A consumer brand sells remote-controlled toys to children from about eight years, and has them made under contract. It needs a palm-size toy racing quadcopter for living rooms and sports halls. It should look like a racing car, with a cockpit, a rear wing and lights at nose and tail, in the brand's plain red and black. A beginner must be able to let go of the sticks and see it hold its height. It will hit walls and furniture often, and a finger coming from the side must not reach a turning blade.

Children carry spare batteries, so the battery comes out by hand and charges outside the aircraft. The brand's charging lead is fixed: one 3.7 V lithium cell, with a keyed two-pole plug that has 1 mm pins at 2.5 mm pitch. The brand also supplies the 2.4 GHz hand controller.

The maker is a general toy contractor. It has a toolroom, presses for plastic and metal, board assembly, harness making, welding, printing and packing, and the usual suppliers of motors, cells, gears, fasteners and connectors.

| Target or limit | Value |
|---|---|
| Yearly volume | 100,000 |
| Size overall (length × width × height) | at most 150 × 145 × 50 mm |
| Flying mass | at most 70 g |
| Draw in hover | 14 W |
| Hover on one charge | 0.085 h (5.1 min) |
| Full lift at half charge | at least 1.4 times the weight |
| Radio reach | 25 m |
| Bump into a wall at 1 m/s | blades touch nothing |
| Pull to free the battery | at most 30 N |
| Safety | EN 71-1, EN 62115 |
| Cost ex works, without controller | at most 9 US dollars |

## Design

**What four small motors can lift**

My first allowance for mass is 55 g. Adding up the pieces as I settle them gives more: motors 19 g, battery pack 13 g, shells and bay 12 g, guards 6 g, canopy with its trim 6 g, board and small parts 4 g, propellers 2 g. That makes 62 g, and I size everything for 62.

The cost aim decides the drive. Brushless motors would need four three-phase drivers, and geared motors four gear pairs with their own bearings. A coreless brushed motor with the propeller pressed straight on its shaft needs one transistor and one diode. I take an 8 × 20 mm can with a 1 mm shaft: 50,000 rpm unloaded, 0.45 ohm, 0.70 mN m per ampere. Limited to 2.1 A, of which 0.13 A is idle current, it gives 0.70 × 1.97 = 1.38 mN m.

That torque sets the propeller. With three blades of 53 mm and a pitch near 24 mm it turns at about 24,500 rpm, or 408 turns a second. Taking a thrust coefficient of 0.18, each gives 0.18 × 1.2 × 408² × 0.053⁴ = 0.28 N. I allow 15% for what lies in the airflow, so four lift 0.95 N, or 97 g, which is 1.56 times the weight.

The width limit would admit propellers of about 61 mm. But at a fixed torque, thrust falls as diameter grows, so those would lift 97 × 53/61 = 84 g, and need heavier guards: about 1.3 times the weight. A 45 mm propeller needs nearly 37,000 rpm to use the same torque. That takes about 3.7 V at the motor, and the loaded cell gives 2.9 V. So 53 mm stays.

**A body in the space between four rings**

The rotors stand on a 68 mm square. Half-hoop bumpers would be lighter, but leave a blade open to a finger from some side, so each rotor gets a closed ring. The blade tips pass about 27 mm above the floor and the ring covers 25.7 to 29.8 mm. The gap from tip to ring is 2.1 mm. At its top the ring wall is 1.25 mm thick toward the body and 1.95 mm at the outer corner, where knocks land; it thins by 0.36 mm toward its lower edge. Two rings joined by a link make one guard, and the same piece turned round serves the other side, so one tool makes both. Guards and blades are polypropylene, which bends a long way before it breaks.

The rings leave a star-shaped space for the body. I consider using the circuit board itself as the frame. It would have to reach motors 96 mm apart on the diagonal, would leave the leads in view, and would still need motor holders. Instead the airframe is two ABS shells meeting 17.5 mm above the floor, and the board shrinks to a 44 × 35 mm star between them. Together the shells close each arm into a box 5.1 mm high, with the leads inside.

The lower shell has a cup for each motor, where four crush ribs leave 7.9 mm for the 8.0 mm can. The upper shell's collar is 8.3 mm, so it clears the can even when the two mouldings differ a little. Its 6.8 mm lip shuts the can in, so pulling off a propeller can't draw the motor out. A motor loses 1.4² × 0.45 = 0.9 W in hover, and two windows in each cup let the downwash reach it. The guard's pegs, 1.8 mm over their corners, press into 1.7 mm holes in the upper shell, and saddles in the lower shell stop the spokes turning or dropping.

A spine runs from the upper shell to nose and tail for the lamps, with two 4 mm keels under each end against knocks. The canopy has a 0.9 mm wall and clears the rings by 0.4 mm. Wing and tail are separate pieces: they keep the canopy's tool simple, and let the tail be red.

**Current, control and the pack**

In hover the aircraft takes 3.8 A from the cell, which is 14 W at 3.7 V. That is less than four times 1.4 A, because the motors run on pulses and their current flows on through the diodes in between. Flying for 0.085 h uses 0.32 Ah, so I choose a 350 mAh pouch cell. At full throttle four motors and the logic take 8.45 A. The cell must therefore be a 25 C grade, good for 8.75 A, and the connector is rated at 9 A. The current limit may therefore run at most 3% high, which the test of each board must check.

The board carries a gyro, a pressure sensor for holding height, and a radio with a 30 mm wire aerial, about a quarter wave at 2.4 GHz. Rotor wash would disturb the pressure reading, so an open-cell foam collar surrounds the sensor, squeezed from 3 to 2.2 mm by the upper shell. A shunt at the inlet reads motor current. A blocked propeller shows as the current limit reached at under half throttle, and the processor then stops the motors after 0.2 s. The slide switch cuts only the logic, and pull-down resistors then hold the motors off.

A pack inside the body would mean opening the canopy at every change. I hang a bay under the floor and slide the pack in from the rear. Two fingers of the bay snap into notches in its sides. Each is 16.2 mm long and 1.9 mm thick and moves 0.8 mm, so it presses with about 2200 × 7 × 1.9³ × 0.8 / (4 × 16.2³) = 5.0 N. Over the 30° holding face, two of them need a pull of 7 N at a friction of 0.1 and 18 N at 0.6. A rear bump at 1 m/s that stops the aircraft in 2.1 mm pulls at the 13 g pack with 0.013 × 1²/0.0021 = 6.2 N. The latches are springs, so the jolt can load them up to 1.8 times as much, 11 N. At a friction of 0.1 the connector's grip must then hold 11 − 7 = 4 N, or the pack can come out. The pack has its own protection board, because it is charged and carried loose.

**Moulding and putting together**

At 100,000 a year every plastic piece is injection moulded in its final colour. Most walls are about 1 mm with a degree of draft, and openings have edges leaning 3° to 4° where the mould halves shut on each other. The lenses are polycarbonate, the feet TPE, the foam die cut. Twelve 1.4 mm tapping screws hold it together; the pack is welded by ultrasound.

Feet and motors go into the lower shell, and their leads into clips in the arms. The battery plug goes down through the floor on leads already soldered to the board; then the board goes on its pegs and the motors plug in. The upper shell, with guards, lamps and lenses fitted, drops over the motors and takes six screws from above. The lamps plug in through hatches. Bay, propellers and canopy follow. Pips under blades and arms show which hand belongs where. To change a motor or a guard, canopy, propellers and upper shell come off; nothing is unsoldered.

**Against the brief**

- Volume: not shown yet. Moulding suits it, and guard and lens each serve two places with one shape, but cavities, cycle times and assembly hours for 100,000 a year must be worked out.
- Look: met as drawn, with a cockpit, a rear wing, a lamp at nose and tail, and red and black mouldings.
- Charging: the pack has one 3.7 V cell and a keyed socket for 1 mm pins at 2.5 mm pitch, as the brand's lead asks. The shape of the key must be matched to that lead.
- Size: met, 136 mm from the rear rings to the nose plates, 129 mm over the rings and 41.6 mm to the top of the tail. That leaves 8.4 mm for raising the canopy over the grilles.
- Mass: met as drawn, 62 g by the tally, 7 g over my first allowance. Grilles, spokes and any heavier drive have 8 g between them.
- Hover draw and time: 14 W and 0.085 h by calculation without grilles, to be tested. The time uses 92% of the cell's nominal charge, so an aged cell will fall short unless the drive draws less or the cell grows.
- Lift: 1.56 from 3.7 V up, which covers half charge (about 3.8 V at rest), by calculation without grilles, to be tested. Poorer blade sections could bring it down to about 1.4. At 70 g the present drive gives 97/70 = 1.39, too little even before the grilles' drag.
- Height hold and 25 m of reach: to be tested, with the brand's controller, whose radio protocol I must first ask for.
- Finger from the side: missed. A ring stops only a finger level with it; one that slants in over or under it can reach a blade, because the rotors are open above and below. Each rotor needs a grille above and below, too close for a child's finger, with the upper one removable to change a propeller, and canopy and wing raised to clear it. The grilles add mass and drag, and hover already draws the full 14 W, so motors and propellers must lift more per watt.
- Bump at 1 m/s: missed. I estimate that a ring gives 1 mm for 2.3 N at its outer corner, so 62 g closes the 2.1 mm gap at 0.0021 × √(2300/0.062) = 0.4 m/s. Square on to a side or the rear, with two rings sharing the blow, it is about 0.9 m/s; in front the nose plates hit first, and how far they give has still to be worked out. A stiffer ring costs mass and lift. Each ring needs a third spoke, to its outer corner, which at the 70 g limit must reach 0.070 × (1/0.0021)² = 16,000 N/m, seven times its present stiffness; square on to a side or the rear, the rings need 70/62 × (1/0.9)² = 1.4 times theirs.
- Battery pull: to be tested. Dry ABS on ABS can reach a friction of 0.6, where a 50° holding face would take 2 × 5.0 × 1.79/0.285 = 63 N, over twice the limit. Over the 30° face the latches take 2 × 5.0 × 1.18/0.65 = 18 N. The connector's own grip comes on top, and must be measured against the 12 N left. It must also reach the 4 N that a rear bump can ask of it, and samples must keep their pack in such a bump.
- EN 71-1 and EN 62115: to be tested.
- Cost: not costed. Bought parts, mouldings, board and assembly must be priced and added up against the 9 dollars before release. Direct drive, brushed motors, colour in the plastic and the shared guard tool serve it.

Other weak spots: a hard crash can break a blade or bend the slim nose plates; crashed samples must show where to thicken them. The centre of mass lies about 2 mm behind the middle, so the rear motors work about a tenth harder. The cell has only 0.3 A in hand at full throttle.

The model below still lacks the grilles and the drive to carry them, and the stiffer guards, which hold up release. Mass, lift and hover must then be worked out again, and samples tried with a test finger and against a wall at 1 m/s.

design.py (build123d, millimetres) builds the pieces and their assembly, and ends with product, the parts list, where each made piece names the folder of its shop programs. Its other words: bodies: what moves as one, the first standing still; joins: how the copies of a body hold; joints: a tree, each at 0 in the pose drawn; stops: copies that meet at the end of a range; followers: pushed along until they touch; cables: drawn only; order: each copy with the way it comes from, and how far; show: about six seconds of the product at work; comes_out: pulls right out; limbs: a latch, tab or flap that bends as part of its piece; yearly: how many are made in a year; spec: the ratings, loads, sizes and flows of such a product; drives: what moves each axis; balances: it walks, flies, swims or balances. Part 1 of 2:

FILE: design.py
import math
from functools import cache

from build123d import *

# Toy racing quadcopter. The nose points to +X. Mouldings of the airframe are drawn where they sit.

WALL = 1.0
DRAFT, PIN_DRAFT, RIB_DRAFT = 1.0, 0.7, 0.55
SHUT_OFF = 4  # lean of the edges along which the halves of a mould shut on each other
UP = (Align.CENTER, Align.CENTER, Align.MIN)
DOWN = (Align.CENTER, Align.CENTER, Align.MAX)

# Rotors: name, side in x, side in y, hand (1 is anticlockwise from above), angle of the first blade
ROTOR = 34
REACH = math.hypot(ROTOR, ROTOR)
ROTORS = [("front left", 1, 1, -1, 7), ("rear left", -1, 1, 1, 6), ("rear right", -1, -1, -1, 100), ("front right", 1, -1, 1, 82)]

# Levels above the floor
FOOT_H = 1.5
MOTOR_SEAT = 4.2
BELLY = 15.5
SEAM = 17.5
ARM_TOP = 20.6
DECK = 26.6
RIM = 30.2

# Tapping screws 1.4 and their bosses
PILOT = 1.1
CLEAR = 1.7
BOSS = 3.2
PEG = 1.4
PEG_HOLE = 1.7
PEG_H = 2
SPRUE_STUB = 2

# Coreless motor 8 x 20, its size
MOTOR_D, MOTOR_L, MOTOR_NOSE, SHAFT_D, SHAFT_OUT = 8, 20, 0.5, 1, 5
MOTOR_FACE = MOTOR_SEAT + MOTOR_L
LEAD_GAP, LEAD_D = 3.2, 0.6

# Propeller; blade rows: radius, chord in plan, rise from trailing to leading edge
HUB_D, HUB_H, HUB_BORE, HUB_LEAD_IN = 3.6, 3.9, 0.93, 0.7  # the bore is tighter on the shaft than the moulding scatters
HUB_Z = MOTOR_FACE + MOTOR_NOSE + 0.7  # the gate's vestige under the hub, 0.5 at most, clears the motor's nose
BLADES, BLADE_Z, BLADE_CAMBER, BLADE_SECTIONS = 3, 1.8, 0.05, 20
# Control points of the section, which thins to 0.3 at both edges: place on the chord, share of the camber, half thickness
AEROFOIL = [(-1, 0, 0.15), (-1, 0, 0.55), (0, 2.7, 0.27), (1, 0, 0.55), (1, 0, 0.15)]  # 0.8 thick, the least that the mould fills in PP
BLADE = [(1, 2.2, 1.3), (4, 4.2, 2.1), (8, 6.9, 2.7), (12, 8.4, 2.5), (16, 8.5, 2), (21, 7.5, 1.4), (25.4, 6.2, 0.9), (26.4, 5, 0.7)]  # a pitch of 24, which loads the motor to its current limit
PIPS = {-1: 1, 1: 2}  # by hand: each blade has as many pips underneath as the arm on which it belongs
PIP_D, PIP_H, PIP_PITCH, BLADE_PIP, ARM_PIP = 0.9, 0.25, 2, 8, -14.5

# Arm and pod, about the motor's axis with the arm toward -X: corners of its plan
ARM = [(-35, 3.3), (-27, 2.8), (-17, 2.9), (-2, 4.75)]
POD_D = 10.4
CUP_BORE, CUP_GRIP, GRIP_L, RIB_L, RIB_W = MOTOR_D + 0.1, MOTOR_D - 0.1, 2.8, 12, 1.1  # crush ribs hold the can upright and keep it from turning
RIB_ANGLES, RIB_LEAD_IN = (50, 158, -158, -50), 2
VENT_ANGLE, VENT_W, VENT_TOP = 114, 4.6, 14.3  # two windows of each cup let the rotor wash reach the can
COLLAR_BORE, LIP_BORE = MOTOR_D + 0.3, MOTOR_D - 1.2  # the collar clears the can by more than the two mouldings scatter, and its lip shuts the can in
LIP_Z = MOTOR_FACE + 0.05
POD_TOP = LIP_Z + WALL
WIRE_SLOT, WIRE_SLOT_END = 2.2, MOTOR_D / 2 + 1.4
ARM_SCREW, ARM_SCREW_SEAT, ARM_BOSS, ARM_BOSS_LOW, HEAD_BORE = -10, ARM_TOP - 1.1, SEAM + 1, BELLY - 1.4, 2.9
CLIPS, CLIP_L, CLIP_H = (-17.5, -24), 2, 1.3  # tongues that locate the upper half and nip the leads between them
EAR_R, EAR_W, EAR_TOP, EAR_ANGLE = 7.7, 4.6, 20.4, 60
FOOT_D, FOOT_STEM = 6.4, 2.4

# Guard: two flared rings, a link, and two spokes to each ring
RING_R, RING_FLARE, RING_BORE, RING_BORE_DRAFT = 30.3, 7, 28.7, 2
RING_SWELL = 0.35  # the wall is thicker by this at the outer corner, which takes the knocks, and thinner under the canopy
RING_TOP, RING_LOW, LUG_LOW = 29.8, 25.7, 21.3
LUG_ROOT, LUG_TIP = 15, 6
LINK_Y, LINK_W, LINK_H = 7.3, 2.8, 3.6
PAD_H, PAD_START, SPOKE_W = 4.6, POD_D / 2 + 0.2, 2.2
GUARD_PEG, GUARD_PEG_H, GUARD_PRESS = 1.8, 1.9, 0.1  # the corners of the eight-sided pegs crush in the round holes of the ears
SPOKE = [(PAD_START, SEAM - PAD_H / 2, PAD_H), (10.3, SEAM - PAD_H / 2, PAD_H), (28.8, 23.1, 3.4)]  # radius, level and height

# Body between the rings, and the spine that carries the lamps
WAIST_R, BODY_FRONT, BODY_REAR, BODY_SIDE = 30.2, 28.5, -23, 19.5
HOOD_EDGE, INSIDE_R = 0.9, 0.5  # radii of the deck's edge, and of the corners inside the hood and between the keels
SPINE_W, KEEL_Y, KEEL_W, KEEL_H = 6.4, 2.25, 1.2, 4  # two keels carry a knock on the nose or stern
CANOPY_SCREWS = [(44, 0), (-26.5, 0)]
CANOPY_PEGS = [(0, 14), (0, -14)]
HATCHES, HATCH_W = [(4, 23), (-21, -14.6)], 9.6  # over the sockets of the lamps
DECK_WINDOW, DECK_WINDOW_PITCH = (5.4, 6), (12.4, 20.6)  # over those of the motors
BELLY_VENT, BELLY_VENTS_X, BELLY_RIB = (9.6, 3.4), -4, 1.6  # six slots air the board

# Canopy rows: x, half width, half width of the spine, height of the crease, of the crown and of the base
CANOPY = [
    (-44, 4.7, 2.6, 38.2, 39.0, 31.0),
    (-38, 6.0, 3.2, 38.1, 39.2, 30.4),
    (-32, 8.2, 3.9, 38.0, 39.4, 29.6),
    (-24, 12.9, 5.2, 37.8, 39.9, 29.2),
    (-13, 17.2, 6.7, 37.6, 40.5, 29.2),
    (-6, 19.8, 7.2, 37.4, 40.8, 29.2),
    (0, 20.2, 7.3, 37.3, 40.9, 29.2),
    (5, 19.2, 7.3, 37.1, 40.7, 29.2),
    (11, 15.2, 7.1, 36.8, 40.2, 29.2),
    (17, 11.4, 6.7, 36.2, 39.5, 29.2),
    (23, 8.8, 6.2, 35.4, 38.7, 29.2),
    (32, 7.7, 5.6, 34.5, 37.7, 29.0),
    (41, 7.2, 5.1, 33.6, 36.5, 28.4),
    (50, 6.6, 4.6, 32.2, 34.8, 27.2),
    (58, 5.6, 3.9, 30.7, 32.8, 26.0),
    (63, 4.9, 3.4, 29.7, 31.6, 25.8),
]
CANOPY_WALL = 0.9
CREASE_BLEND = 0.25  # length of the blend to each side of the crease: a radius of half the wall, so that it is no notch
STERN, BOW = CANOPY[0][0], CANOPY[-1][0]
NOSE_RIM, STERN_RIM = 27, 32.4
RIM_LINE = [(-36, STERN_RIM), (-23.8, 33.4), (-22, RIM), (47, RIM), (58, NOSE_RIM)]
COCKPIT_X, COCKPIT_L, COCKPIT_W = 24, 34, 9.2
BLISTER_Z, BLISTER_L, BLISTER_R, BLISTER_TILT = 35.4, 25, 5.2, 6.6
SKIRT_UNDER = [(18.8, RIM), (20.7, 25.9), (23.4, 25.3)]
SKIRT_TOP = [(23.4, 26.4), (21.5, 26.9), (18.8, 32.6), (15, 33.6)]
# Canard rows: x, half width of the inner and of the outer edge, and the height of each; the root thickens the flank from inside
CANARD = [(52, 5.5, 5.9, 29.4, 28.6), (56.5, 3.7, 5.5, 30.2, 28.6), (59, 3.3, 5.9, 30.2, 28.7), (60.5, 3.3, 7.7, 30.2, 28.8), (BOW, 3.75, 7.2, 29.9, 28.8), (68.3, 3.75, 5.9, 29, 28.7)]
CANARD_FIN = ((57, 8.7), (71.8, 5.1))
CANARD_FIN_SIDE = [(0, 2.6), (1.5, 3.6), (4, 3.9), (8, 3.6), (12, 2.8), (15.2, 1.6)]

# Striped wing: corners of one half in plan
WING = [(-24.3, 13.2), (-37.5, 26), (-43.2, 19.8), (-36.5, 7.3)]
WING_Z, WING_T, WING_FOLD, DIHEDRAL = 31.1, 1.2, 6.5, 10
WING_PEGS = [(-29, 5.1), (-29, -5.1)]
LOUVRES = [(-33, 10.2, 4), (-32.8, 13.5, 8.5), (-34.6, 16.8, 6.5), (-36.8, 20.1, 4.8)]  # x, y, length

# Tail rows: x, half width and height of the ridge, half width of its foot, height of the plate
TAIL = [(STERN - 0.1, 1.9, 39.1, 4.4, 38), (-60.2, 4.6, 41.6, 6.4, 39.4)]
TAIL_SPAN, TAIL_TRAILING, TAIL_T = 14.5, -58, 1.6
TAIL_LEADING = [(STERN - 0.1, 5.2), (-49.5, 8.6), (-52, TAIL_SPAN)]
TAIL_FIN = (-61, -43.8)
TAIL_FIN_SIDE = [(0, 2.9), (4, 3.7), (10, 2.9), (17.2, 1.8)]
TAIL_SCREW, TAIL_STOP, TAIL_TONGUE, TONGUE_T = (-41, 0), (-30.2, 0), 12.3, 1.5
TONGUE_RIB_Y, TONGUE_RIB_W, TONGUE_RIB_TOP, TONGUE_RIB_LOW = 2.45, 1.3, 36, 31.1

# Lens rows: x, half width, height; its tip; and the 3 mm lamp behind it
LENS = [(0, 3.5, 4.6), (3.2, 3.4, 3.9), (6.4, 2.5, 2.7)]
LENS_TIP, LENS_L, LENS_PEG = 3, 8.5, 3
LAMP_ENDS = [(BOW + 0.1, 0), (-38, 180)]  # root of each lens, and the way it points
LAMP_BACK, LAMP_Z, LAMP_LEGS, LAMP_PITCH = 5.6, DECK + 1.95, 4, 2.5

# Flight board
BOARD_Z, BOARD_T = 19.6, 0.8
BOARD_TOP = BOARD_Z + BOARD_T
BOARD_FRONT, BOARD_REAR, BOARD_SIDE, BOARD_WAIST = 22.8, -21.2, 17.6, WAIST_R + 1.7
BOARD_SCREWS = [(0, 10.6), (0, -10.6)]  # through hood and board into the floor
BOARD_PEGS = [(16.5, -4.8), (-16.5, 4.8)]
BOARD_RESTS = [(x, -y) for x, y in BOARD_PEGS]
LEAD_NOTCH_R, LEAD_NOTCH_W = 13.6, 3.4
MOTOR_SOCKETS = [(x * 5.6, y * 10.6, 90 - 90 * x) for _, x, y, *_ in ROTORS]  # x, y and the way that the leads leave
LAMP_SOCKETS = [(19.2, -0.5, 90), (-17.8, -0.5, 90)]
LEAD_SOCKET, LEAD_PLUG, LEAD_PITCH = (4.5, 4.2, 1.4), (3.7, 2.8, 1.15), 1.2  # Pico-EZmate wire-to-board connector, 2 poles
LEAD_Z = BOARD_TOP + 0.95
SUPPLY_PADS = [(14.6, s * 1.6) for s in (1, -1)]
AERIAL_PAD, AERIAL_L = (13.6, 5.4), 30
WIRE_HOLE, SUPPLY_HOLE, PIN_HOLE = 0.7, 1.2, 0.9
BAROMETER = (-10, -3.4)
FOAM_W, FOAM_WINDOW, FOAM_T, FOAM_FITTED = 8.2, 3, 3, 2.2
SWITCH_AT, SWITCH_PITCH, SWITCH_TRAVEL = (0, 15.2), 2.5, 2
SWITCH_PINS = [(SWITCH_AT[0] + k * SWITCH_PITCH, SWITCH_AT[1]) for k in (-1, 0, 1)]

# Battery cartridge, drawn in its bay
PACK_REAR, PACK_FRONT, PACK_STEP, PACK_W, PACK_WALL = -27.5, 18, -6, 24.8, 1.1
PACK_TOP = BELLY - 0.1
LID_Z = PACK_TOP - WALL
BEAD_H, BEAD_ROOT, BEAD_TIP = 0.3, 0.6, 0.2  # energy director, drawn as moulded: the weld melts it and sinks the lid by its height
PACK_SEAM = LID_Z - BEAD_H
LID_LIP_H, LID_LIP_W, LID_LIP_PLAY = 0.9, 1.2, 0.08  # lips that locate the lid in the case
LID_RELIEF_W, LID_RELIEF_H = 9.4, 0.8  # the lip is cut back at the nose, so that the sinking lid clears the protection board's front switch
PACK_LOW, PACK_GRIP_LOW = 5.2, 4
NOSE_RAMP, LID_RAMP = (1.9, 1.1), (1.4, 0.6)  # lead-ins of the nose, length and height
NAIL_LIP, NAIL_GROOVE = 1.2, (1.5, 13, 1.1)
THUMB_R, THUMB_DEEP = 32, 0.5
THUMB_CENTRE = (PACK_STEP - 7.5, 0, PACK_GRIP_LOW + THUMB_DEEP - THUMB_R)
PACK_NOTCHES, NOTCH_L, NOTCH_DEEP = (-20.5, -0.5), 7, 1
CELL_L, CELL_W, CELL_T, CELL_X, TAPE_T = 30, 20, 7, -10.8, 0.2  # pouch cell 702030
CELL_BOARD_Z, CELL_BOARD_X, CELL_BOARD_W = 11.2, (6, 16.4), 19  # protection board
CELL_BOARD_PEGS = [(13, 7.4), (13, -7.4)]
CELL_PADS = [(8.9, 6), (8.9, -6)]
SOCKET_W, SOCKET_H, SOCKET_X, POLE, POLE_PITCH = 5.8, 3.6, (10, 16.6), 1, 2.5  # battery connector with 1 mm banana pins, of the BT2.0 kind
SOCKET_NOSE, SHROUD_L, PLUG_H = (4.2, 4.5, 2.2), 4.2, 3.3
POLE_Z = CELL_BOARD_Z - SOCKET_H / 2
SOCKET_PINS = [(SOCKET_X[0] + 0.8, s * POLE_PITCH / 2) for s in (1, -1)]

# Battery bay
PLAY = 0.2
BAY_FLOOR, BAY_WALL, BAY_WINDOW = WALL, 1.9, (12, 9)
BAY_LOW = PACK_LOW - PLAY - BAY_FLOOR
BAY_TOP, BAY_HALF = 13.3, PACK_W / 2 + PLAY
BAY_MOUTH, LATCH_ROOT, BAY_END = PACK_STEP + PLAY, -2.4, 6.4
FLOOR_RAMP, BELLY_RAMP = (1.5, 0.7), (1.6, 0.9)  # lead-ins of the bay, length and height
BAY_SCREWS, BRACKET_W = [(2, 16.6), (2, -16.6), (26, 0)], 5.2
PLUG_X, PLUG_L, PLUG_KEY = PACK_FRONT + 0.1, 4.2, 19.9
PLUG_TOP = POLE_Z + PLUG_H / 2
PLUG_LEADS, PLUG_SLIP = PLUG_X + PLUG_L - 1, 3.4  # the plug passes the floor this far behind its place
LATCH_X, LATCH_BITE, LATCH_HOLD, LATCH_LEAD = PACK_NOTCHES[0] + NOTCH_L / 2 - 1.6, 0.8, 30, 30
BARB_RISE = PLAY + 0.35 + LATCH_BITE  # from inside the finger
LATCH_TIP, LATCH_TIP_H = LATCH_X - 0.5 - BARB_RISE / math.tan(math.radians(LATCH_LEAD)), 3.7


def mirrored(half):
    """A closed outline from the corners of its +Y half."""
    return [*half, *((x, -y) for x, y in reversed(half))]


def slope(angle):
    return math.tan(math.radians(angle))


def toward(start, end, length):
    """The point that lies this far along the line from start to end."""
    return tuple(a + (b - a) * length / math.dist(start, end) for a, b in zip(start, end))


def faired(rows, count):
    """Rows at even steps of x, on curves that pass through the given ones and never overshoot them."""
    rates = [[(v - u) / (b[0] - a[0]) for u, v in zip(a, b)] for a, b in zip(rows, rows[1:])]
    bends = [rates[0], *([2 * p * q / (p + q) if p * q > 0 else 0 for p, q in zip(a, b)] for a, b in zip(rates, rates[1:])), rates[-1]]
    out = []
    for i in range(count):
        x = rows[0][0] + (rows[-1][0] - rows[0][0]) * i / (count - 1)
        k = max(n for n in range(len(rows) - 1) if rows[n][0] <= x)
        h = rows[k + 1][0] - rows[k][0]
        t = (x - rows[k][0]) / h
        weights = ((1 + 2 * t) * (1 - t) ** 2, t * (1 - t) ** 2 * h, t * t * (3 - 2 * t), t * t * (t - 1) * h)
        out.append([sum(w * v for w, v in zip(weights, column)) for column in zip(rows[k], bends[k], rows[k + 1], bends[k + 1])])
    return out


def across(x, *curves):
    """A closed section across X, from Bezier curves given as (y, z) points; gaps between them are straight."""
    edges = []
    for curve, following in zip(curves, (*curves[1:], curves[0])):
        if len(curve) > 1:
            edges.append(Edge.make_bezier(*((x, y, z) for y, z in curve)))
        if curve[-1] != following[0]:
            edges.append(Edge.make_line((x, *curve[-1]), (x, *following[0])))
    return Wire(edges)


def drafted(plan, height, angle=DRAFT):
    """A plan drawn up (or down, for a negative height), its sides leaning in."""
    base = Plane((0, 0, plan.bounding_box().center().Z), z_dir=(0, 0, height))
    with BuildPart() as block:
        extrude(plan, abs(height), dir=base.z_dir)
        draft([f for f in block.faces() if abs(f.normal_at().Z) < 0.5], base, angle)
    return block.part


def post(d, root, tip, angle=PIN_DRAFT):
    """A boss, peg or cored hole with draft, from the height of its root to that of its tip, where it is d across."""
    length = abs(tip - root)
    return Solid.make_cone(d / 2 + length * slope(angle), d / 2, length, Plane((0, 0, root), z_dir=(0, 0, tip - root)))


def peg(root, tip):
    """A locating peg with a lead-in; its hole has 0.3 of play."""
    with BuildPart() as pin:
        add(post(PEG, root, tip))
        chamfer(pin.edges().filter_by(GeomType.CIRCLE).sort_by(SortBy.RADIUS)[0], 0.3)
    return pin.part


def web(corners, y, width):
    """A drafted rib along X at y; corners: its side view, of which the first lies at its root, where it has this width."""
    root, tip = corners[0][1], max((z for _, z in corners), key=lambda z: abs(z - corners[0][1]))
    with BuildPart() as rib:
        with BuildSketch(Plane.XZ.offset(-y)):
            Polygon(*corners, align=None)
        extrude(amount=width, both=True)
        with BuildSketch(Plane.XY.offset(root), mode=Mode.PRIVATE) as plan:
            with Locations((0, y)):
                Rectangle(200, width)
        add(drafted(plan.sketch, tip - root, PIN_DRAFT), mode=Mode.INTERSECT)
    return rib.part


def cored(d, mouth, deep):
    """A drafted blind hole that rises from its mouth, where it is d across."""
    return post(d - 2 * deep * slope(PIN_DRAFT), mouth, mouth + deep)


def ramp(x, z, length, height):
    """The wedge that a lead-in takes off an edge which runs along Y at x, z; length and height point into the piece."""
    with BuildPart() as wedge:
        with BuildSketch(Plane.XZ):
            Polygon((x + 2 * length, z - height), (x - length, z + 2 * height), (x - length, z - height), align=None)
        extrude(amount=PACK_W, both=True)
    return wedge.part


def fin(start, end, side, z, rise=0):
    """An end plate that stands on the line from start to end, slim at its tips; side: its top edge, along and up."""
    length = math.dist(start, end)
    top = [(s, h + rise * s / length) for s, h in side]
    with BuildPart() as plate:
        with BuildSketch(Plane.XZ):
            with BuildLine():
                Spline(*top)
                Polyline(top[-1], (top[-1][0], rise * top[-1][0] / length), (0, 0), top[0])
            make_face()
        extrude(amount=2, both=True)
        with BuildSketch(Plane.XY.offset(-2), mode=Mode.PRIVATE) as plan:
            with BuildLine():
                for s in (1, -1):
                    ThreePointArc((-1, s * 0.6), (length / 2, s * 0.85), (length + 1, s * 0.6))
                for s in (-1, length + 1):
                    Line((s, 0.6), (s, -0.6))
            make_face()
        add(drafted(plan.sketch, 7), mode=Mode.INTERSECT)
    return plate.part.moved(Location((*start, z), math.degrees(math.atan2(end[1] - start[1], end[0] - start[0]))))


def body_plan(z, inset=0):
    """The star-shaped body that the four rings leave free."""
    with BuildSketch() as plan:
        with Locations(((BODY_FRONT + BODY_REAR) / 2, 0)):
            Rectangle(BODY_FRONT - BODY_REAR - 2 * inset, 2 * (BODY_SIDE - inset))
        with GridLocations(2 * ROTOR, 2 * ROTOR, 2, 2):
            Circle(WAIST_R + inset, mode=Mode.SUBTRACT)
        fillet(plan.vertices(), 1.8 - inset)
    return plan.sketch.moved(Location((0, 0, z)))


def arm_plan(z, inset=0):
    with BuildSketch() as plan:
        Polygon(*mirrored([(x - inset * (x == ARM[0][0]), y - inset) for x, y in ARM])[::-1], align=None)
        fillet([v for v in plan.vertices() if ARM[0][0] + 1 < v.X < ARM[-1][0] - 1], 20)
    return plan.sketch.moved(Location((0, 0, z)))


def keyhole(z, d, width, end):
    """A round seat with a slot for the leads on the arm's side."""
    with BuildSketch() as plan:
        Circle(d / 2)
        with Locations((-end / 2, 0)):
            RectangleRounded(end, width, width * 0.35)
    return plan.sketch.moved(Location((0, 0, z)))


def cup_plan(z):
    """A drop: round about the can, drawn out over the leads."""
    big, small = POD_D / 2, WIRE_SLOT / 2 + 1.2
    apart = WIRE_SLOT_END + 1.2 - small
    c = (big - small) / apart
    s = math.sqrt(1 - c * c)
    with BuildSketch() as plan:
        with BuildLine():
            front = ThreePointArc((-big * c, -big * s), (big, 0), (-big * c, big * s))
            back = ThreePointArc((-apart - small * c, small * s), (-apart - small, 0), (-apart - small * c, -small * s))
            Line(front @ 1, back @ 0)
            Line(back @ 1, front @ 0)
        make_face()
    return plan.sketch.moved(Location((0, 0, z)))


def ear_plan(z, width):
    with BuildSketch() as plan:
        with Locations((-2, 0)):
            SlotCenterToCenter(4, width)
    return plan.sketch.moved(Location((0, 0, z)))


def at_rotors():
    return PolarLocations(REACH, 4, 45)


def at_ears():
    return PolarLocations(EAR_R, 2, -EAR_ANGLE, 4 * EAR_ANGLE)


def at_arm(x, y):
    return Location((x * ROTOR, y * ROTOR, 0), math.degrees(math.atan2(y, x)))


def collar_room():
    """The seat of the can's head under the lip, with the slot toward the arm."""
    with BuildPart() as room:
        add(post(COLLAR_BORE, SEAM, LIP_Z, RIB_DRAFT))
        add(post(LIP_BORE, LIP_Z, POD_TOP, RIB_DRAFT))
        with BuildSketch(Plane.XY.offset(SEAM), mode=Mode.PRIVATE) as slot:
            RectangleRounded(POD_D / 2 + 0.8, WIRE_SLOT + 1.3, 1.2, align=(Align.MAX, Align.CENTER))
        add(drafted(slot.sketch, POD_TOP - SEAM, SHUT_OFF))
    return room.part


def hood(wall, radius):
    """The hood over the board or, with a wall, the room in it, rounded along the deck."""
    with BuildPart() as block:
        add(drafted(body_plan(SEAM, wall), DECK - wall - SEAM))
        fillet(block.faces().sort_by(Axis.Z)[-1].edges(), radius)
    return block.part


def keels(wall, screw, tip):
    """Two keels under the spine, from the hood's wall at x = wall past a screw to the tip; the channel between them has round corners."""
    top, way = DECK - WALL, math.copysign(1, tip)
    with BuildSketch(Plane.XY.offset(top - KEEL_H)) as plan:
        with Locations((tip, 0)):
            RectangleRounded(2 * abs(tip - wall), 2 * KEEL_Y - KEEL_W + 0.1, INSIDE_R + 0.2)
    with BuildPart() as channel:
        add(drafted(plan.sketch, KEEL_H, PIN_DRAFT))
        fillet(channel.faces().sort_by(Axis.Z)[-1].edges(), INSIDE_R)
        with Locations((screw, 0, top)):
            Cylinder(HEAD_BORE / 2, KEEL_H, align=DOWN)  # seat of the screw's head
    with BuildPart() as pair:
        root = wall - 0.8 * way
        add(web([(root, top), (tip, top), (tip, top - 0.8), (screw, top - KEEL_H), (root, top - KEEL_H)], 0, 2 * KEEL_Y + KEEL_W))
        add(channel.part, mode=Mode.SUBTRACT)
    return pair.part


def make_frame():
    """Upper half of the airframe: four arms with pod collars and ears, the hood over the board, and the spine."""
    with BuildPart() as arm:
        add(drafted(arm_plan(SEAM), ARM_TOP - SEAM, 4))
        fillet([e for e in arm.faces().sort_by(Axis.Z)[-1].edges() if abs(e.center().Y) > 1], 1.3)
        with BuildPart() as ears:
            ear = drafted(ear_plan(SEAM, EAR_W), EAR_TOP - SEAM, 2)
            with at_ears():
                add(ear)
            fillet(ears.edges().group_by(Axis.Z)[-1], 0.9)
        with BuildPart() as collar:
            add(post(POD_D - 0.2, SEAM, POD_TOP))
            fillet(collar.edges().sort_by(Axis.Z)[-1], 0.6)
    with BuildPart() as channel:
        add(drafted(arm_plan(SEAM, WALL), ARM_TOP - WALL - SEAM, 4))
        with Locations((ARM_SCREW, 0, ARM_BOSS)):
            Box(HEAD_BORE + 2 * WALL, POD_D, 2, align=UP, mode=Mode.SUBTRACT)  # seat of the screw, well above the leads
            Cylinder(CLEAR / 2, ARM_TOP - ARM_BOSS, align=UP)
        with Locations((ARM_SCREW, 0, ARM_SCREW_SEAT)):
            Cylinder(HEAD_BORE / 2, 2, align=UP)
        with Locations((0, 0, SEAM)):
            Cylinder(POD_D / 2 - 0.05, 3, align=UP, mode=Mode.SUBTRACT)
            Cone(COLLAR_BORE / 2 + 0.35, COLLAR_BORE / 2 - 0.05, 0.5, align=UP)  # lead-in for the can
            with at_ears():
                Cylinder((GUARD_PEG - GUARD_PRESS) / 2, GUARD_PEG_H + 0.1, align=UP)
        add(collar_room())
    with BuildPart() as frame:
        add(hood(0, HOOD_EDGE))
        with at_rotors():
            add(arm.part)
        with BuildSketch(Plane.XY.offset(DECK - WALL)):
            front, rear = LAMP_ENDS[0][0], LAMP_ENDS[1][0]
            Polygon(*mirrored([(rear - 5.5, 2.1), (rear - 1, SPINE_W / 2), (front + 1, SPINE_W / 2), (front + 5.5, 2.1)])[::-1], align=None)
        extrude(amount=WALL)
        with Locations(*(((BODY_FRONT + front - LAMP_BACK - 5) / 2, s * (SPINE_W - WALL) / 2, DECK) for s in (1, -1))):
            Box(front - LAMP_BACK - BODY_FRONT + 1, WALL, 1.2, align=UP)  # ribs of the spine
        for wall, (screw, _), (tip, _) in zip((BODY_FRONT, BODY_REAR), CANOPY_SCREWS, LAMP_ENDS):
            add(keels(wall, screw, tip))
        add(hood(WALL, INSIDE_R), mode=Mode.SUBTRACT)
        with Locations(BAROMETER):
            add(post(FOAM_W, DECK - WALL, BOARD_TOP + FOAM_FITTED))  # presses the foam collar
            add(post(FOAM_W - 2 * WALL, DECK, BOARD_TOP + FOAM_FITTED + WALL + 0.3), mode=Mode.SUBTRACT)
        with Locations(*BOARD_SCREWS):  # wells that stand on the board
            add(post(HEAD_BORE + 2 * WALL, DECK - WALL, BOARD_TOP))
            add(post(HEAD_BORE, DECK, BOARD_TOP + WALL), mode=Mode.SUBTRACT)
            with Locations((0, 0, BOARD_TOP)):
                Cylinder(CLEAR / 2, WALL, align=UP, mode=Mode.SUBTRACT)
        with at_rotors():
            add(channel.part, mode=Mode.SUBTRACT)
        add(switch_notch(), mode=Mode.SUBTRACT)
        with Locations(*CANOPY_PEGS):
            add(peg(DECK, DECK + PEG_H))
        add(post(SPRUE_STUB, DECK, DECK + PEG_H))
        for x, turn in LAMP_ENDS:
            with Locations(Location((x, 0, DECK), turn)):
                with Locations((2 - LAMP_BACK, 0, 0)):
                    Box(1.4, 4.4, 1.5, align=UP)  # saddle of the 3 mm lamp
                    with Locations((0, 0, LAMP_Z - DECK)):
                        Cylinder(1.53, 1.4, rotation=(0, 90, 0), mode=Mode.SUBTRACT)
                with Locations((LENS_PEG, 0, 0)):
                    Hole(PEG_HOLE / 2, WALL)
        with Locations(*((x, y, DECK) for x, y in CANOPY_SCREWS)):
            Hole(CLEAR / 2, WALL)
        with BuildSketch(Plane.XY.offset(DECK)):
            for start, end in HATCHES:
                with Locations(((start + end) / 2, 0)):
                    RectangleRounded(end - start, HATCH_W, 2)
            with GridLocations(*DECK_WINDOW_PITCH, 2, 2):
                RectangleRounded(*DECK_WINDOW, 2)
        extrude(amount=-WALL, mode=Mode.SUBTRACT)
    return frame.part


def switch_notch():
    with BuildPart() as notch:
        with BuildSketch(Plane((SWITCH_AT[0], BODY_SIDE - WALL / 2, SEAM), x_dir=(1, 0, 0), z_dir=(0, -1, 0))):
            Trapezoid(5.6, BOARD_TOP + 3.1 - SEAM, 87, align=(Align.CENTER, Align.MIN))
        extrude(amount=1.5, both=True)
    return notch.part


def cup_vents():
    """Two windows that rise from the foot of a cup, their sides leaning in."""
    with BuildSketch(Plane.XY.offset(FOOT_H)) as plan:
        with Locations((POD_D / 2, 0)):
            RectangleRounded(POD_D - MOTOR_D + 3.6, VENT_W + 0.6, 1)
    vent = drafted(plan.sketch, VENT_TOP - FOOT_H, 3)
    with BuildPart() as vents:
        with PolarLocations(0, 2, -VENT_ANGLE, 4 * VENT_ANGLE):
            add(vent)
    return vents.part


def spoke_seats():
    """The slots of two saddles, in which the ends of the spokes can neither turn nor drop."""
    with BuildSketch(Plane.XY.offset(SEAM)) as plan:
        with Locations((PAD_START - 0.15 - EAR_R, 0)):
            Rectangle(4, SPOKE_W + 0.16, align=(Align.MIN, Align.CENTER))
    with BuildSketch(Plane.XY.offset(SEAM)) as end:  # blunts the cheeks
        with Locations((0.5, 0)):
            Rectangle(3, EAR_W + 1.2, align=(Align.MIN, Align.CENTER))
    seat = drafted(plan.sketch, -PAD_H, RIB_DRAFT) + drafted(end.sketch, -PAD_H, SHUT_OFF)
    with BuildPart() as seats:
        with at_ears():
            add(seat)
    return seats.part


def plug_hatch():
    """The battery plug goes through its wide part, and the leads stay in the narrow one."""
    front, length = PLUG_X + PLUG_L, PLUG_X + PLUG_L - SOCKET_X[1] + SHROUD_L
    with BuildSketch(Plane.XY.offset(BELLY)) as hatch:
        with Locations((front - PLUG_SLIP + 0.3, 0)):
            RectangleRounded(length + 0.6, SOCKET_W + 0.6, 0.5, align=(Align.MAX, Align.CENTER))
        with Locations((front + 0.3, 0)):
            RectangleRounded(length, SOCKET_W - 1.4, 0.5, align=(Align.MAX, Align.CENTER))
    return hatch.sketch


def make_chassis():
    """Lower half of the airframe: motor cups, wire troughs and the floor that carries board and bay."""
    floor = BELLY + WALL
    with BuildPart() as arm:
        add(drafted(arm_plan(SEAM), BELLY - SEAM, 4))
        fillet([e for e in arm.faces().sort_by(Axis.Z)[0].edges() if abs(e.center().Y) > 1], 0.9)
        saddle = drafted(ear_plan(SEAM, EAR_W), -PAD_H - WALL, PIN_DRAFT)
        with at_ears():
            add(saddle)
        with Locations((ARM_SCREW, 0)):
            add(post(BOSS, BELLY, ARM_BOSS_LOW))
        with BuildPart() as cup:
            add(drafted(cup_plan(SEAM), FOOT_H - SEAM, PIN_DRAFT))
            fillet(cup.edges().group_by(Axis.Z)[0], 1)
    with BuildSketch(Plane.XY.offset(MOTOR_SEAT)) as rib:
        Rectangle(1.4, RIB_W, align=(Align.MIN, Align.CENTER))
    with BuildPart() as trough:
        add(drafted(arm_plan(SEAM, WALL), floor - SEAM, 4))
        add(post(POD_D - 0.15, BELLY, SEAM, 2), mode=Mode.SUBTRACT)
        with Locations((0, 0, SEAM)):
            Cone(CUP_BORE / 2, CUP_BORE / 2 + 0.5, 0.5, align=DOWN)
        with Locations((1 - WIRE_SLOT_END, 0, floor)):
            Cone(1, 1.7, 0.7, align=DOWN)  # eases the edge over which the leads bend
            Cone(1.7, 1.75, SEAM - floor, align=UP)
        add(post(CUP_BORE, SEAM, MOTOR_SEAT, RIB_DRAFT))  # seat of the 8 mm can
        for angle in RIB_ANGLES:
            with PolarLocations(CUP_GRIP / 2 - 0.5, 1, angle):
                add(drafted(rib.sketch, RIB_L, PIN_DRAFT), mode=Mode.SUBTRACT)
        with Locations((0, 0, MOTOR_SEAT)):
            Cylinder(CUP_GRIP / 2, GRIP_L, align=UP)
        add(post(CUP_GRIP, MOTOR_SEAT + RIB_L, MOTOR_SEAT + GRIP_L, RIB_DRAFT))
        with Locations((0, 0, MOTOR_SEAT + RIB_L)):
            Cone(MOTOR_D / 2, CUP_BORE / 2 + 0.14, RIB_LEAD_IN, align=DOWN)  # lead-in of the ribs
        add(drafted(keyhole(SEAM, MOTOR_D - 0.6, WIRE_SLOT + 0.3, WIRE_SLOT_END + 0.15), FOOT_H + WALL - SEAM, PIN_DRAFT))
        with Locations((0, 0, FOOT_H)):
            Cylinder(FOOT_STEM / 2, WALL, align=UP)
        add(cup_vents())
        add(spoke_seats())
    with BuildPart() as fences:  # the leads are laid beside the boss and pushed between the tongues
        with Locations((ARM_SCREW, 0)):
            add(post(BOSS - 0.1, floor, ARM_BOSS))
        for x in CLIPS:
            with BuildSketch(Plane.XY.offset(floor), mode=Mode.PRIVATE) as pair:
                with Locations((x, 0)):
                    Rectangle(CLIP_L, ARM[2][1] * 2 - WALL)
                    Rectangle(CLIP_L, 2 * LEAD_D, mode=Mode.SUBTRACT)
            for tongue in pair.sketch.faces():
                add(drafted(tongue, SEAM + CLIP_H - floor))
        with BuildPart(mode=Mode.SUBTRACT):
            with Locations((sum(CLIPS) / 2, 0, SEAM)):
                Box(CLIPS[0] - CLIPS[1] + 2 * CLIP_L, POD_D, CLIP_H, align=UP)
            add(drafted(arm_plan(SEAM, WALL + 0.06), CLIP_H, 10), mode=Mode.SUBTRACT)
    with BuildPart() as well:
        add(drafted(body_plan(SEAM, WALL), floor - SEAM, 4))
        add(ramp(BODY_REAR + 0.5, BELLY + 0.85, *BELLY_RAMP), mode=Mode.SUBTRACT)
    with BuildPart() as chassis:
        add(drafted(body_plan(SEAM), BELLY - SEAM, 4))
        add(ramp(BODY_REAR, BELLY, *BELLY_RAMP), mode=Mode.SUBTRACT)
        with at_rotors():
            add(arm.part)
        add(well.part, mode=Mode.SUBTRACT)
        with at_rotors():
            add(trough.part, mode=Mode.SUBTRACT)
            add(fences.part)
            with Locations((ARM_SCREW, 0)):
                add(post(PILOT - 0.05, ARM_BOSS, ARM_BOSS_LOW, RIB_DRAFT), mode=Mode.SUBTRACT)
        for _, x, y, hand, _ in ROTORS:
            with Locations(at_arm(x, y)), Locations(*((ARM_PIP - k * PIP_PITCH, 0) for k in range(PIPS[hand]))):
                add(post(PIP_D, BELLY, BELLY - PIP_H, 20))
        with Locations(*BOARD_SCREWS):
            add(post(BOSS, floor, BOARD_Z))
        with Locations(*BOARD_PEGS, *BOARD_RESTS):
            add(post(2.2, floor, BOARD_Z))
        with Locations(*BOARD_PEGS):
            add(peg(BOARD_Z, BOARD_Z + 1.4))
        with Locations(*BAY_SCREWS):
            add(post(BOSS, BELLY, BAY_TOP))
        for s in (1, -1):  # they hold the battery plug down
            start, end = PLUG_X + PLUG_L - PLUG_SLIP + 0.5, PLUG_X + PLUG_L
            add(web([(start, BELLY), (end, BELLY), (end - 0.1, PLUG_TOP), (start + 0.1, PLUG_TOP)], s * (SOCKET_W / 2 - 0.1), 1.1))
        with Locations(*BOARD_SCREWS):
            add(post(PILOT - 0.05, BOARD_Z, BELLY, RIB_DRAFT), mode=Mode.SUBTRACT)
        with Locations(*((x, y, BAY_TOP) for x, y in BAY_SCREWS)):
            Cylinder(PILOT / 2, floor - BAY_TOP, align=UP, mode=Mode.SUBTRACT)
        extrude(plug_hatch(), WALL, mode=Mode.SUBTRACT)
        with BuildSketch(Plane.XY.offset(BELLY)):
            with Locations((BELLY_VENTS_X, 0)), GridLocations(*(size + BELLY_RIB for size in BELLY_VENT), 2, 3):
                SlotOverall(*BELLY_VENT)
        extrude(amount=WALL, mode=Mode.SUBTRACT)
    return chassis.part


def make_foot():
    with BuildPart() as foot:
        with BuildSketch(Plane.XZ):
            stem, neck = FOOT_STEM / 2, FOOT_H + WALL
            Polygon((0, 0), (FOOT_D / 2, 0), (FOOT_D / 2, FOOT_H), (stem, FOOT_H), (stem, neck), (stem + 0.3, neck), (stem - 0.1, neck + 0.6), (0, neck + 0.6), align=None)
            fillet(vertices().group_by(Axis.X)[-1].sort_by(Axis.Y)[0], 1.1)
        revolve(axis=Axis.Z)
    return foot.part


def ring_radius(z):
    return RING_R - (RING_TOP - z) * slope(RING_FLARE)


def ring_bore(z):
    return RING_BORE - (RING_TOP - z) * slope(RING_BORE_DRAFT)


def make_guard():
    """Two linked rings about (+-ROTOR, 0); +Y is outward."""
    with BuildPart() as spoke:
        for (r, z, height), corner in zip(SPOKE, (0.3, 0.3, 0.9)):
            with BuildSketch(Plane((r, 0, z), x_dir=(0, 1, 0), z_dir=(1, 0, 0))):
                RectangleRounded(SPOKE_W, height, corner)
        loft(ruled=True)
        with BuildPart() as pin:
            with BuildSketch(Plane((EAR_R, 0, SEAM - 0.2))):
                RegularPolygon(GUARD_PEG / 2, 8)
            extrude(amount=GUARD_PEG_H + 0.2)
            chamfer(pin.edges().group_by(Axis.Z)[-1], 0.3)
    with BuildPart() as lug:
        with BuildSketch(Plane.YZ.offset(RING_R - 6)):
            Polygon((-LUG_TIP / 2, LUG_LOW), (LUG_TIP / 2, LUG_LOW), (LUG_ROOT / 2, RING_LOW), (-LUG_ROOT / 2, RING_LOW), align=None)
            fillet(vertices().group_by(Axis.Y)[0], 2)
        extrude(amount=8)
    with BuildPart() as ring:
        low = LUG_LOW - 1
        with Locations((0, 0, low)):
            with PolarLocations(RING_SWELL, 1, 45):
                Cone(ring_radius(low), RING_R, RING_TOP - low, align=UP)
            Cone(ring_bore(low), RING_BORE, RING_TOP - low, align=UP, mode=Mode.SUBTRACT)
        fillet(ring.edges().group_by(Axis.Z)[-1], 0.45)
        with BuildPart(mode=Mode.SUBTRACT):
            with Locations((0, 0, RING_LOW)):
                Cylinder(RING_R + 1, 6, align=DOWN)
            with PolarLocations(0, 2, 45 - EAR_ANGLE, 4 * EAR_ANGLE):
                add(lug.part, mode=Mode.SUBTRACT)
        with PolarLocations(0, 2, 45 - EAR_ANGLE, 4 * EAR_ANGLE):
            add(spoke.part)
    with BuildPart() as guard:
        with Locations((ROTOR, 0)):
            add(ring.part)
        mirror(about=Plane.YZ)
        with BuildPart():
            with BuildSketch(Plane.YZ):
                with Locations((LINK_Y, RING_TOP - 0.2 - LINK_H / 2)):
                    RectangleRounded(LINK_W, LINK_H, 0.5)
            extrude(amount=8, both=True)
            with GridLocations(2 * ROTOR, 0, 2, 1):
                Cylinder(RING_BORE + 0.5, RING_TOP, align=UP, mode=Mode.SUBTRACT)
    return guard.part


def propeller(pips):
    """Three blades that lift when they turn anticlockwise."""
    sections = []
    for r, chord, rise in faired(BLADE, BLADE_SECTIONS):
        camber, slant = BLADE_CAMBER * chord, math.hypot(1, rise / chord)
        top, under = ([(u * chord / 2, BLADE_Z + u * rise / 2 + share * camber + s * half * slant) for u, share, half in AEROFOIL] for s in (1, -1))
        sections.append(across(r, top, under[::-1]))
    with BuildPart() as blade:
        add(Solid.make_loft(sections))
        for x in (BLADE_PIP + k * PIP_PITCH for k in range(pips)):
            face, normal = min(blade.part.find_intersection_points(Axis((x, 0, 0), (0, 0, 1))), key=lambda hit: hit[0].Z)
            with Locations(Plane(face, z_dir=normal)):
                add(post(PIP_D - 0.3, -PIP_H / 2, PIP_H * 0.8, 35))
    with BuildPart() as rotor:
        add(post(HUB_D, 0, HUB_H))
        fillet(rotor.edges().sort_by(Axis.Z)[-1], 0.6)
        with PolarLocations(0, BLADES):
            add(blade.part)
        Cylinder(HUB_BORE / 2, HUB_H, align=UP, mode=Mode.SUBTRACT)  # push fit on the 1 mm shaft, until the shaft is flush
        Cone(HUB_BORE / 2 + 0.3, HUB_BORE / 2, HUB_LEAD_IN, align=UP, mode=Mode.SUBTRACT)
        with Locations((0, 0, HUB_H)):
            Cone(HUB_BORE / 2 - 0.1, HUB_BORE / 2 + 0.4, 0.5, align=DOWN, mode=Mode.SUBTRACT)
    return rotor.part


def make_propeller_anticlockwise():
    return propeller(PIPS[1])


def make_propeller_clockwise():
    with BuildPart() as rotor:
        add(mirror(propeller(PIPS[-1]), Plane.XZ, mode=Mode.PRIVATE))
    return rotor.part


@cache
def canopy_skin(wall=0):
    """The canopy's outer body or, with a wall, the room in it: a crowned spine between two full flanks."""
    rows, sections = faired(CANOPY, 23), []
    for k, (x, half, spine, crease, crown, base) in enumerate(rows):
        before, after = rows[max(k - 1, 0)], rows[min(k + 1, len(rows) - 1)]
        half -= wall * math.hypot(1, (after[1] - before[1]) / (after[0] - before[0]))
        spine, crease, crown, base = spine - wall * 0.6, crease - wall * 0.95, crown - wall * 1.03, base - wall * 0.3
        x += wall * 0.3 * ((k == len(rows) - 1) - (k == 0))
        wide, deep = half - spine, crease - base
        corner, shoulder, peak = (spine, crease), (spine + 0.7 * wide, crease - 0.14 * deep), (0.55 * spine, crease + (crown - crease) * 4 / 3)
        blend = [toward(corner, peak, CREASE_BLEND + wall * 0.3), corner, toward(corner, shoulder, CREASE_BLEND + wall * 0.3)]
        flank = [blend[-1], shoulder, (half - 0.03 * wide - 0.15, crease - 0.2 * deep), (half, base)]
        back = [(0.55 * spine, (4 * crown - blend[0][1]) / 3), blend[0]]
        right = lambda curve: [(-y, z) for y, z in curve[::-1]]
        sections.append(across(x, right(flank), right(blend), right(back) + back, blend, flank))
    return Solid.make_loft(sections)


def blister(wall=0):
    with BuildPart() as spindle:
        with BuildSketch(Plane.XZ):
            Ellipse(BLISTER_L - 3 * wall, BLISTER_R - wall)
            split(bisect_by=Plane.XZ, keep=Keep.TOP)
        revolve(axis=Axis.X)
    return spindle.part.moved(Location((COCKPIT_X, 0, BLISTER_Z), (0, BLISTER_TILT, 0)))


def cockpit():
    """The blister on the spine, with a small step all round."""
    with BuildPart() as screen:
        with BuildSketch(Plane((COCKPIT_X, 0, BLISTER_Z))):
            Ellipse(COCKPIT_L / 2, COCKPIT_W / 2)
        extrude(amount=7)
        add(blister(), mode=Mode.INTERSECT)
    return screen.part


def under_canopy():
    """All that lies below the canopy's rim and skirts."""
    with BuildPart() as under:
        with BuildSketch(Plane.XZ):
            Polygon((-90, 0), (90, 0), (90, NOSE_RIM), *RIM_LINE[::-1], (-90, STERN_RIM), align=None)
        extrude(amount=50, both=True)
        with BuildSketch(Plane.YZ):
            Polygon(*SKIRT_UNDER, (26, SKIRT_UNDER[-1][1]), (27, RIM), align=None)
            mirror(about=Plane.YZ)
        extrude(amount=10, both=True, mode=Mode.SUBTRACT)
    return under.part


def canopy_outside():
    with BuildPart() as skirts:
        with BuildSketch(Plane.YZ):
            Polygon((SKIRT_TOP[-1][0], 24), (SKIRT_TOP[0][0], 24), *SKIRT_TOP, align=None)
            mirror(about=Plane.YZ)
        extrude(amount=12, both=True)
        with Locations((0, 0, 23)), GridLocations(2 * ROTOR, 2 * ROTOR, 2, 2):
            Cone(RING_R + 0.2, RING_R + 0.5, 12, align=UP, mode=Mode.SUBTRACT)
    with BuildPart() as outside:
        add(canopy_skin())
        add(cockpit())
        add(skirts.part)
        add(under_canopy(), mode=Mode.SUBTRACT)
    return outside.part


def canards():
    """The flanks run on beside the lens as two wedges, each with an end plate."""
    corners = lambda inner, outer, top, edge: [(inner, NOSE_RIM), (outer, NOSE_RIM), (outer - 0.05, edge), (inner, top)]
    with BuildPart() as pair:
        add(Solid.make_loft([across(x, *([p] for p in corners(*row))) for x, *row in CANARD], ruled=True))
        add(fin(*CANARD_FIN, CANARD_FIN_SIDE, NOSE_RIM))
        add(under_canopy(), mode=Mode.SUBTRACT)
        mirror(about=Plane.XZ)
    return pair.part


def canopy_bosses():
    """Screw bosses, sockets and pegs that hang from the roof."""
    roof, wing_top = 41, WING_Z + WING_T
    with BuildPart() as bosses:
        for at, low, deep in zip((*CANOPY_SCREWS, TAIL_SCREW), (DECK, DECK, STERN_RIM + TONGUE_T), (7.8, 7.8, 4.1)):
            with Locations(at):
                add(post(BOSS, roof, low))
                add(cored(PILOT + 0.06, low, deep), mode=Mode.SUBTRACT)
        with Locations(*CANOPY_PEGS):
            add(post(BOSS + 0.2, roof, DECK))
            add(cored(PEG_HOLE + 0.07, DECK, 7), mode=Mode.SUBTRACT)
        with Locations(TAIL_STOP):
            add(post(2, roof, STERN_RIM + TONGUE_T))  # bears on the tail's tongue
        with Locations(*WING_PEGS):
            add(post(2.6, roof, wing_top))
            add(peg(wing_top, WING_Z - 0.2))
        with BuildPart(mode=Mode.SUBTRACT):
            with Locations((0, 0, STERN_RIM + TONGUE_T + 0.3)):
                Box(160, 60, 10, align=UP)
            add(canopy_skin(CANOPY_WALL / 2), mode=Mode.SUBTRACT)
    return bosses.part


def canopy_room():
    with BuildPart() as room:
        add(canopy_skin(CANOPY_WALL))
        add(blister(CANOPY_WALL + 0.6))
    return room.part


def make_canopy():
    with BuildPart() as canopy:
        add(canopy_outside())
        add(canopy_room(), mode=Mode.SUBTRACT)
        add(canopy_bosses())
        add(canards())
    return canopy.part


def wing_slab(low, high):
    """The wing's folded sheet, between two heights above its underside."""
    tip = WING[1][1] + 30
    fold = [(-tip, (tip - WING_FOLD) * slope(DIHEDRAL)), (-WING_FOLD, 0), (WING_FOLD, 0), (tip, (tip - WING_FOLD) * slope(DIHEDRAL))]
    with BuildPart() as slab:
        with BuildSketch(Plane.YZ):
            Polygon(*((y, WING_Z + z + low) for y, z in fold), *((y, WING_Z + z + high) for y, z in fold[::-1]), align=None)
        extrude(amount=-80)
    return slab.part


def make_wing():
    with BuildPart() as wing:
        with BuildSketch(Plane.XY.offset(WING_Z)):
            Polygon(*mirrored(WING), align=None)
            fillet([v for v in vertices() if abs(v.Y) > WING[0][1] + 1], 0.8)
        extrude(amount=6, taper=2)
        add(wing_slab(0, WING_T), mode=Mode.INTERSECT)
        with BuildPart():
            with BuildSketch(Plane.XY.offset(WING_Z)):
                for x, y, length in LOUVRES:
                    with Locations((x, y), (x, -y)):
                        SlotOverall(length, 1.3)
            extrude(amount=6)
            add(wing_slab(WING_T / 2, WING_T + 0.3), mode=Mode.INTERSECT)
        with Locations(*((x, y, WING_Z + WING_T) for x, y in WING_PEGS)):
            Hole(PEG_HOLE / 2)
        with BuildSketch(Plane.XY.offset(WING_Z)):
            with Locations((CANOPY_SCREWS[1][0] + 2, 0)):
                SlotOverall(BOSS + 4.4, BOSS + 0.4)  # keyed on the canopy's rear boss
        extrude(amount=WING_T, mode=Mode.SUBTRACT)
    return wing.part

def tail_body(depth, span):
    """All that lies deeper than this under the top face of the tail's plate and ridge."""
    sections = []
    for x, ridge, top, foot, plate in TAIL:
        half = [(ridge - depth / 2, top - depth), (foot - depth / 2, plate - depth), (span, plate - depth), (span, RIM)]
        sections.append(across(x, *([p] for p in half + [(-y, z) for y, z in reversed(half)])))
    return Solid.make_loft(sections, ruled=True)


def tail_underside(x):
    (front, *_, plate_front), (rear, *_, plate_rear) = TAIL
    return plate_front - TAIL_T + (x - front) * (plate_rear - plate_front) / (rear - front)


def make_tail():
    front, (rear, ridge, ridge_top, foot, _) = TAIL[0][0], TAIL[1]
    low, high = map(tail_underside, TAIL_FIN)
    with BuildPart() as tail:
        with BuildSketch(Plane.XY.offset(STERN_RIM)):
            with BuildLine():
                ThreePointArc(*TAIL_LEADING)
                Polyline(TAIL_LEADING[-1], (TAIL_TRAILING, TAIL_SPAN), (TAIL_TRAILING, foot + 0.6), (rear, ridge + 0.6), (rear, 0), (front, 0), TAIL_LEADING[0])
            make_face()
            mirror(about=Plane.XZ)
        extrude(amount=12)
        add(tail_body(0, TAIL_SPAN + 1), mode=Mode.INTERSECT)
        add(tail_body(TAIL_T, TAIL_SPAN + 2), mode=Mode.SUBTRACT)
        for y in (TAIL_SPAN, -TAIL_SPAN):
            add(fin((TAIL_FIN[0], y), (TAIL_FIN[1], y), TAIL_FIN_SIDE, low, high - low))
        with BuildPart():  # bulkhead that shuts the canopy's stern
            with BuildSketch(Plane.XZ):
                Polygon((front - WALL - 0.1, STERN_RIM), (front, STERN_RIM), (front, 40), (front - WALL - 0.3, 40), align=None)
            extrude(amount=CANOPY[0][1], both=True)
            add(tail_body(TAIL_T / 2, TAIL_SPAN), mode=Mode.INTERSECT)
        with BuildSketch(Plane.XY.offset(STERN_RIM)):  # tongue
            with Locations((TAIL_SCREW[0] + TAIL_TONGUE, 0)):
                RectangleRounded(TAIL_SCREW[0] + TAIL_TONGUE - front + 0.6, 6.6, 0.4, align=(Align.MAX, Align.CENTER))
            with Locations(TAIL_SCREW):
                Circle(CLEAR / 2, mode=Mode.SUBTRACT)
        extrude(amount=TONGUE_T)
        top = STERN_RIM + TONGUE_T
        for s in (1, -1):  # ribs over and under the tongue run on as gussets under the ridge
            add(web([(front - 0.5, top), (TAIL_STOP[0], top), (TAIL_SCREW[0] + 3, TONGUE_RIB_TOP), (front - 0.5, TONGUE_RIB_TOP)], s * TONGUE_RIB_Y, TONGUE_RIB_W))
            add(web([(front - WALL, STERN_RIM), (TAIL_SCREW[0] + 4.2, STERN_RIM), (TAIL_SCREW[0] + 2, TONGUE_RIB_LOW), (front - 0.5, TONGUE_RIB_LOW)], s * TONGUE_RIB_Y, TONGUE_RIB_W))
            gusset = web([(rear + 1, ridge_top), (front - 0.5, TONGUE_RIB_LOW), (front - 0.5, ridge_top)], s * TONGUE_RIB_Y, TONGUE_RIB_W)
            add(gusset & tail_body(TAIL_T / 2, TAIL_SPAN))
    return tail.part


def make_lens():
    with BuildPart() as lens:
        add(Solid.make_loft([across(x, [(-half, 0), (-0.85 * half, high * 4 / 3), (0.85 * half, high * 4 / 3), (half, 0)]) for x, half, high in LENS]))
        with BuildPart() as tip:
            with BuildSketch(mode=Mode.PRIVATE) as plan:
                with Locations((LENS_L - LENS_TIP, 0)):
                    SlotOverall(2 * LENS_TIP, LENS_TIP)
            add(drafted(plan.sketch, 2, 3))
            fillet(tip.edges().group_by(Axis.Z)[-1], 1.1)
        with Locations((LENS_PEG, 0)):
            add(peg(0, -WALL))
    return lens.part


def make_motor_can():
    with BuildPart() as can:
        Cylinder(MOTOR_D / 2, MOTOR_L, align=DOWN)
        fillet(can.edges().group_by(Axis.Z)[-1], 0.4)
        Cylinder(1.5, MOTOR_NOSE, align=UP)  # nose of the front bush
        with Locations((0, 0, -MOTOR_L)):
            Cylinder(MOTOR_D / 2 - 0.5, 0.4, align=UP, mode=Mode.SUBTRACT)  # brush cap, inside the rolled rim
        with PolarLocations(MOTOR_D * 0.3, 3, 90):
            Hole(0.35, 0.6)
        with Locations((0, 0, MOTOR_NOSE)):
            Hole(SHAFT_D / 2 + 0.03, MOTOR_L - 1.5)
    return can.part


def make_motor_shaft():
    with BuildPart() as shaft:
        with Locations((0, 0, SHAFT_OUT)):
            Cylinder(SHAFT_D / 2, SHAFT_OUT + MOTOR_L - 3, align=DOWN)
        chamfer(shaft.edges().group_by(Axis.Z)[-1], 0.1)
    return shaft.part


def make_flight_board():
    with BuildPart() as board:
        with BuildSketch():
            with Locations(((BOARD_FRONT + BOARD_REAR) / 2, 0)):
                Rectangle(BOARD_FRONT - BOARD_REAR, 2 * BOARD_SIDE)
            with GridLocations(2 * ROTOR, 2 * ROTOR, 2, 2):
                Circle(BOARD_WAIST, mode=Mode.SUBTRACT)
            fillet(vertices(), 1)
            with PolarLocations(LEAD_NOTCH_R + 3, 4, 45):
                RectangleRounded(6, LEAD_NOTCH_W, 1.2, mode=Mode.SUBTRACT)  # the motor leads come up here
        extrude(amount=BOARD_T)
        for d, places in ((CLEAR, BOARD_SCREWS), (PEG_HOLE, BOARD_PEGS), (WIRE_HOLE, [AERIAL_PAD]), (SUPPLY_HOLE, SUPPLY_PADS), (PIN_HOLE, SWITCH_PINS)):
            with Locations(*places):
                Hole(d / 2)
    return board.part


def lead_plug():
    """The plug's outline; the leads leave toward +X, and one cut corner keys it."""
    length, width, _ = LEAD_PLUG
    with BuildSketch(Plane.XY.offset(0.4)) as plan:
        with Locations((LEAD_SOCKET[0] / 2, 0)):
            Rectangle(length, width, align=(Align.MAX, Align.CENTER))
        chamfer(plan.vertices().group_by(Axis.X)[0].sort_by(Axis.Y)[-1], 0.7)
    return plan.sketch


def make_lead_socket():
    with BuildPart() as socket:
        Box(*LEAD_SOCKET, align=UP)
        extrude(lead_plug(), LEAD_SOCKET[2], mode=Mode.SUBTRACT)
        with Locations((0, 0, 0.4)), GridLocations(0, LEAD_PITCH, 1, 2):
            Box(1.2, 0.2, 0.7, align=UP)  # contact blades
    return socket.part


def make_lead_plug():
    with BuildPart() as plug:
        extrude(lead_plug(), LEAD_PLUG[2])
        with Locations((0, 0, 0.4)), GridLocations(0, LEAD_PITCH, 1, 2):
            Box(1.2, 0.18, 0.75, align=UP, mode=Mode.SUBTRACT)  # forks that grip the blades
    return plug.part


def make_sensor_foam():
    """An open-cell collar, drawn free, that keeps light and rotor wash off the pressure sensor."""
    with BuildPart() as foam:
        with BuildSketch():
            RectangleRounded(FOAM_W, FOAM_W, 0.5)
            RectangleRounded(FOAM_WINDOW, FOAM_WINDOW, 0.5, mode=Mode.SUBTRACT)
        extrude(amount=FOAM_T)
    return foam.part


def pack_plan(z, inset=0, notch=NOTCH_DEEP):
    with BuildSketch() as plan:
        with Locations(((PACK_FRONT + PACK_REAR) / 2, 0)):
            Rectangle(PACK_FRONT - PACK_REAR - 2 * inset, PACK_W - 2 * inset)
        fillet(plan.vertices().group_by(Axis.X)[-1], 5 - inset)
        fillet(plan.vertices().group_by(Axis.X)[0], max(2 - inset, 0.5))
        for x in PACK_NOTCHES if notch else ():
            with Locations((x, 0)), GridLocations(0, PACK_W, 1, 2):
                Rectangle(NOTCH_L + 2 * inset, 2 * (notch + inset), mode=Mode.SUBTRACT)
    return plan.sketch.moved(Location((0, 0, z)))


def socket_window():
    """The opening at the cartridge's nose, through which its socket is reached."""
    with BuildPart() as window:
        for x, width, top in ((SOCKET_X[1] - 4.1, 4.7, CELL_BOARD_Z - SOCKET_H), (SOCKET_X[1] - 0.5, SOCKET_W + 1.4, CELL_BOARD_Z + 0.3)):
            with BuildSketch(Plane.XY.offset(PACK_GRIP_LOW), mode=Mode.PRIVATE) as plan:
                with Locations((x, 0)):
                    Rectangle(PACK_FRONT + 1 - x, width, align=(Align.MIN, Align.CENTER))
            add(drafted(plan.sketch, top - PACK_GRIP_LOW, SHUT_OFF))
    return window.part


def pack_room(share=1):
    """What lies deeper inside the case than this share of its walls."""
    wall = share * WALL
    with BuildPart() as room:
        add(drafted(pack_plan(PACK_SEAM, share * PACK_WALL), PACK_LOW + wall - PACK_SEAM))
        add(ramp(PACK_FRONT - wall / 2, PACK_LOW + 0.85 * wall, -NOSE_RAMP[0], NOSE_RAMP[1]), mode=Mode.SUBTRACT)
    return room.part
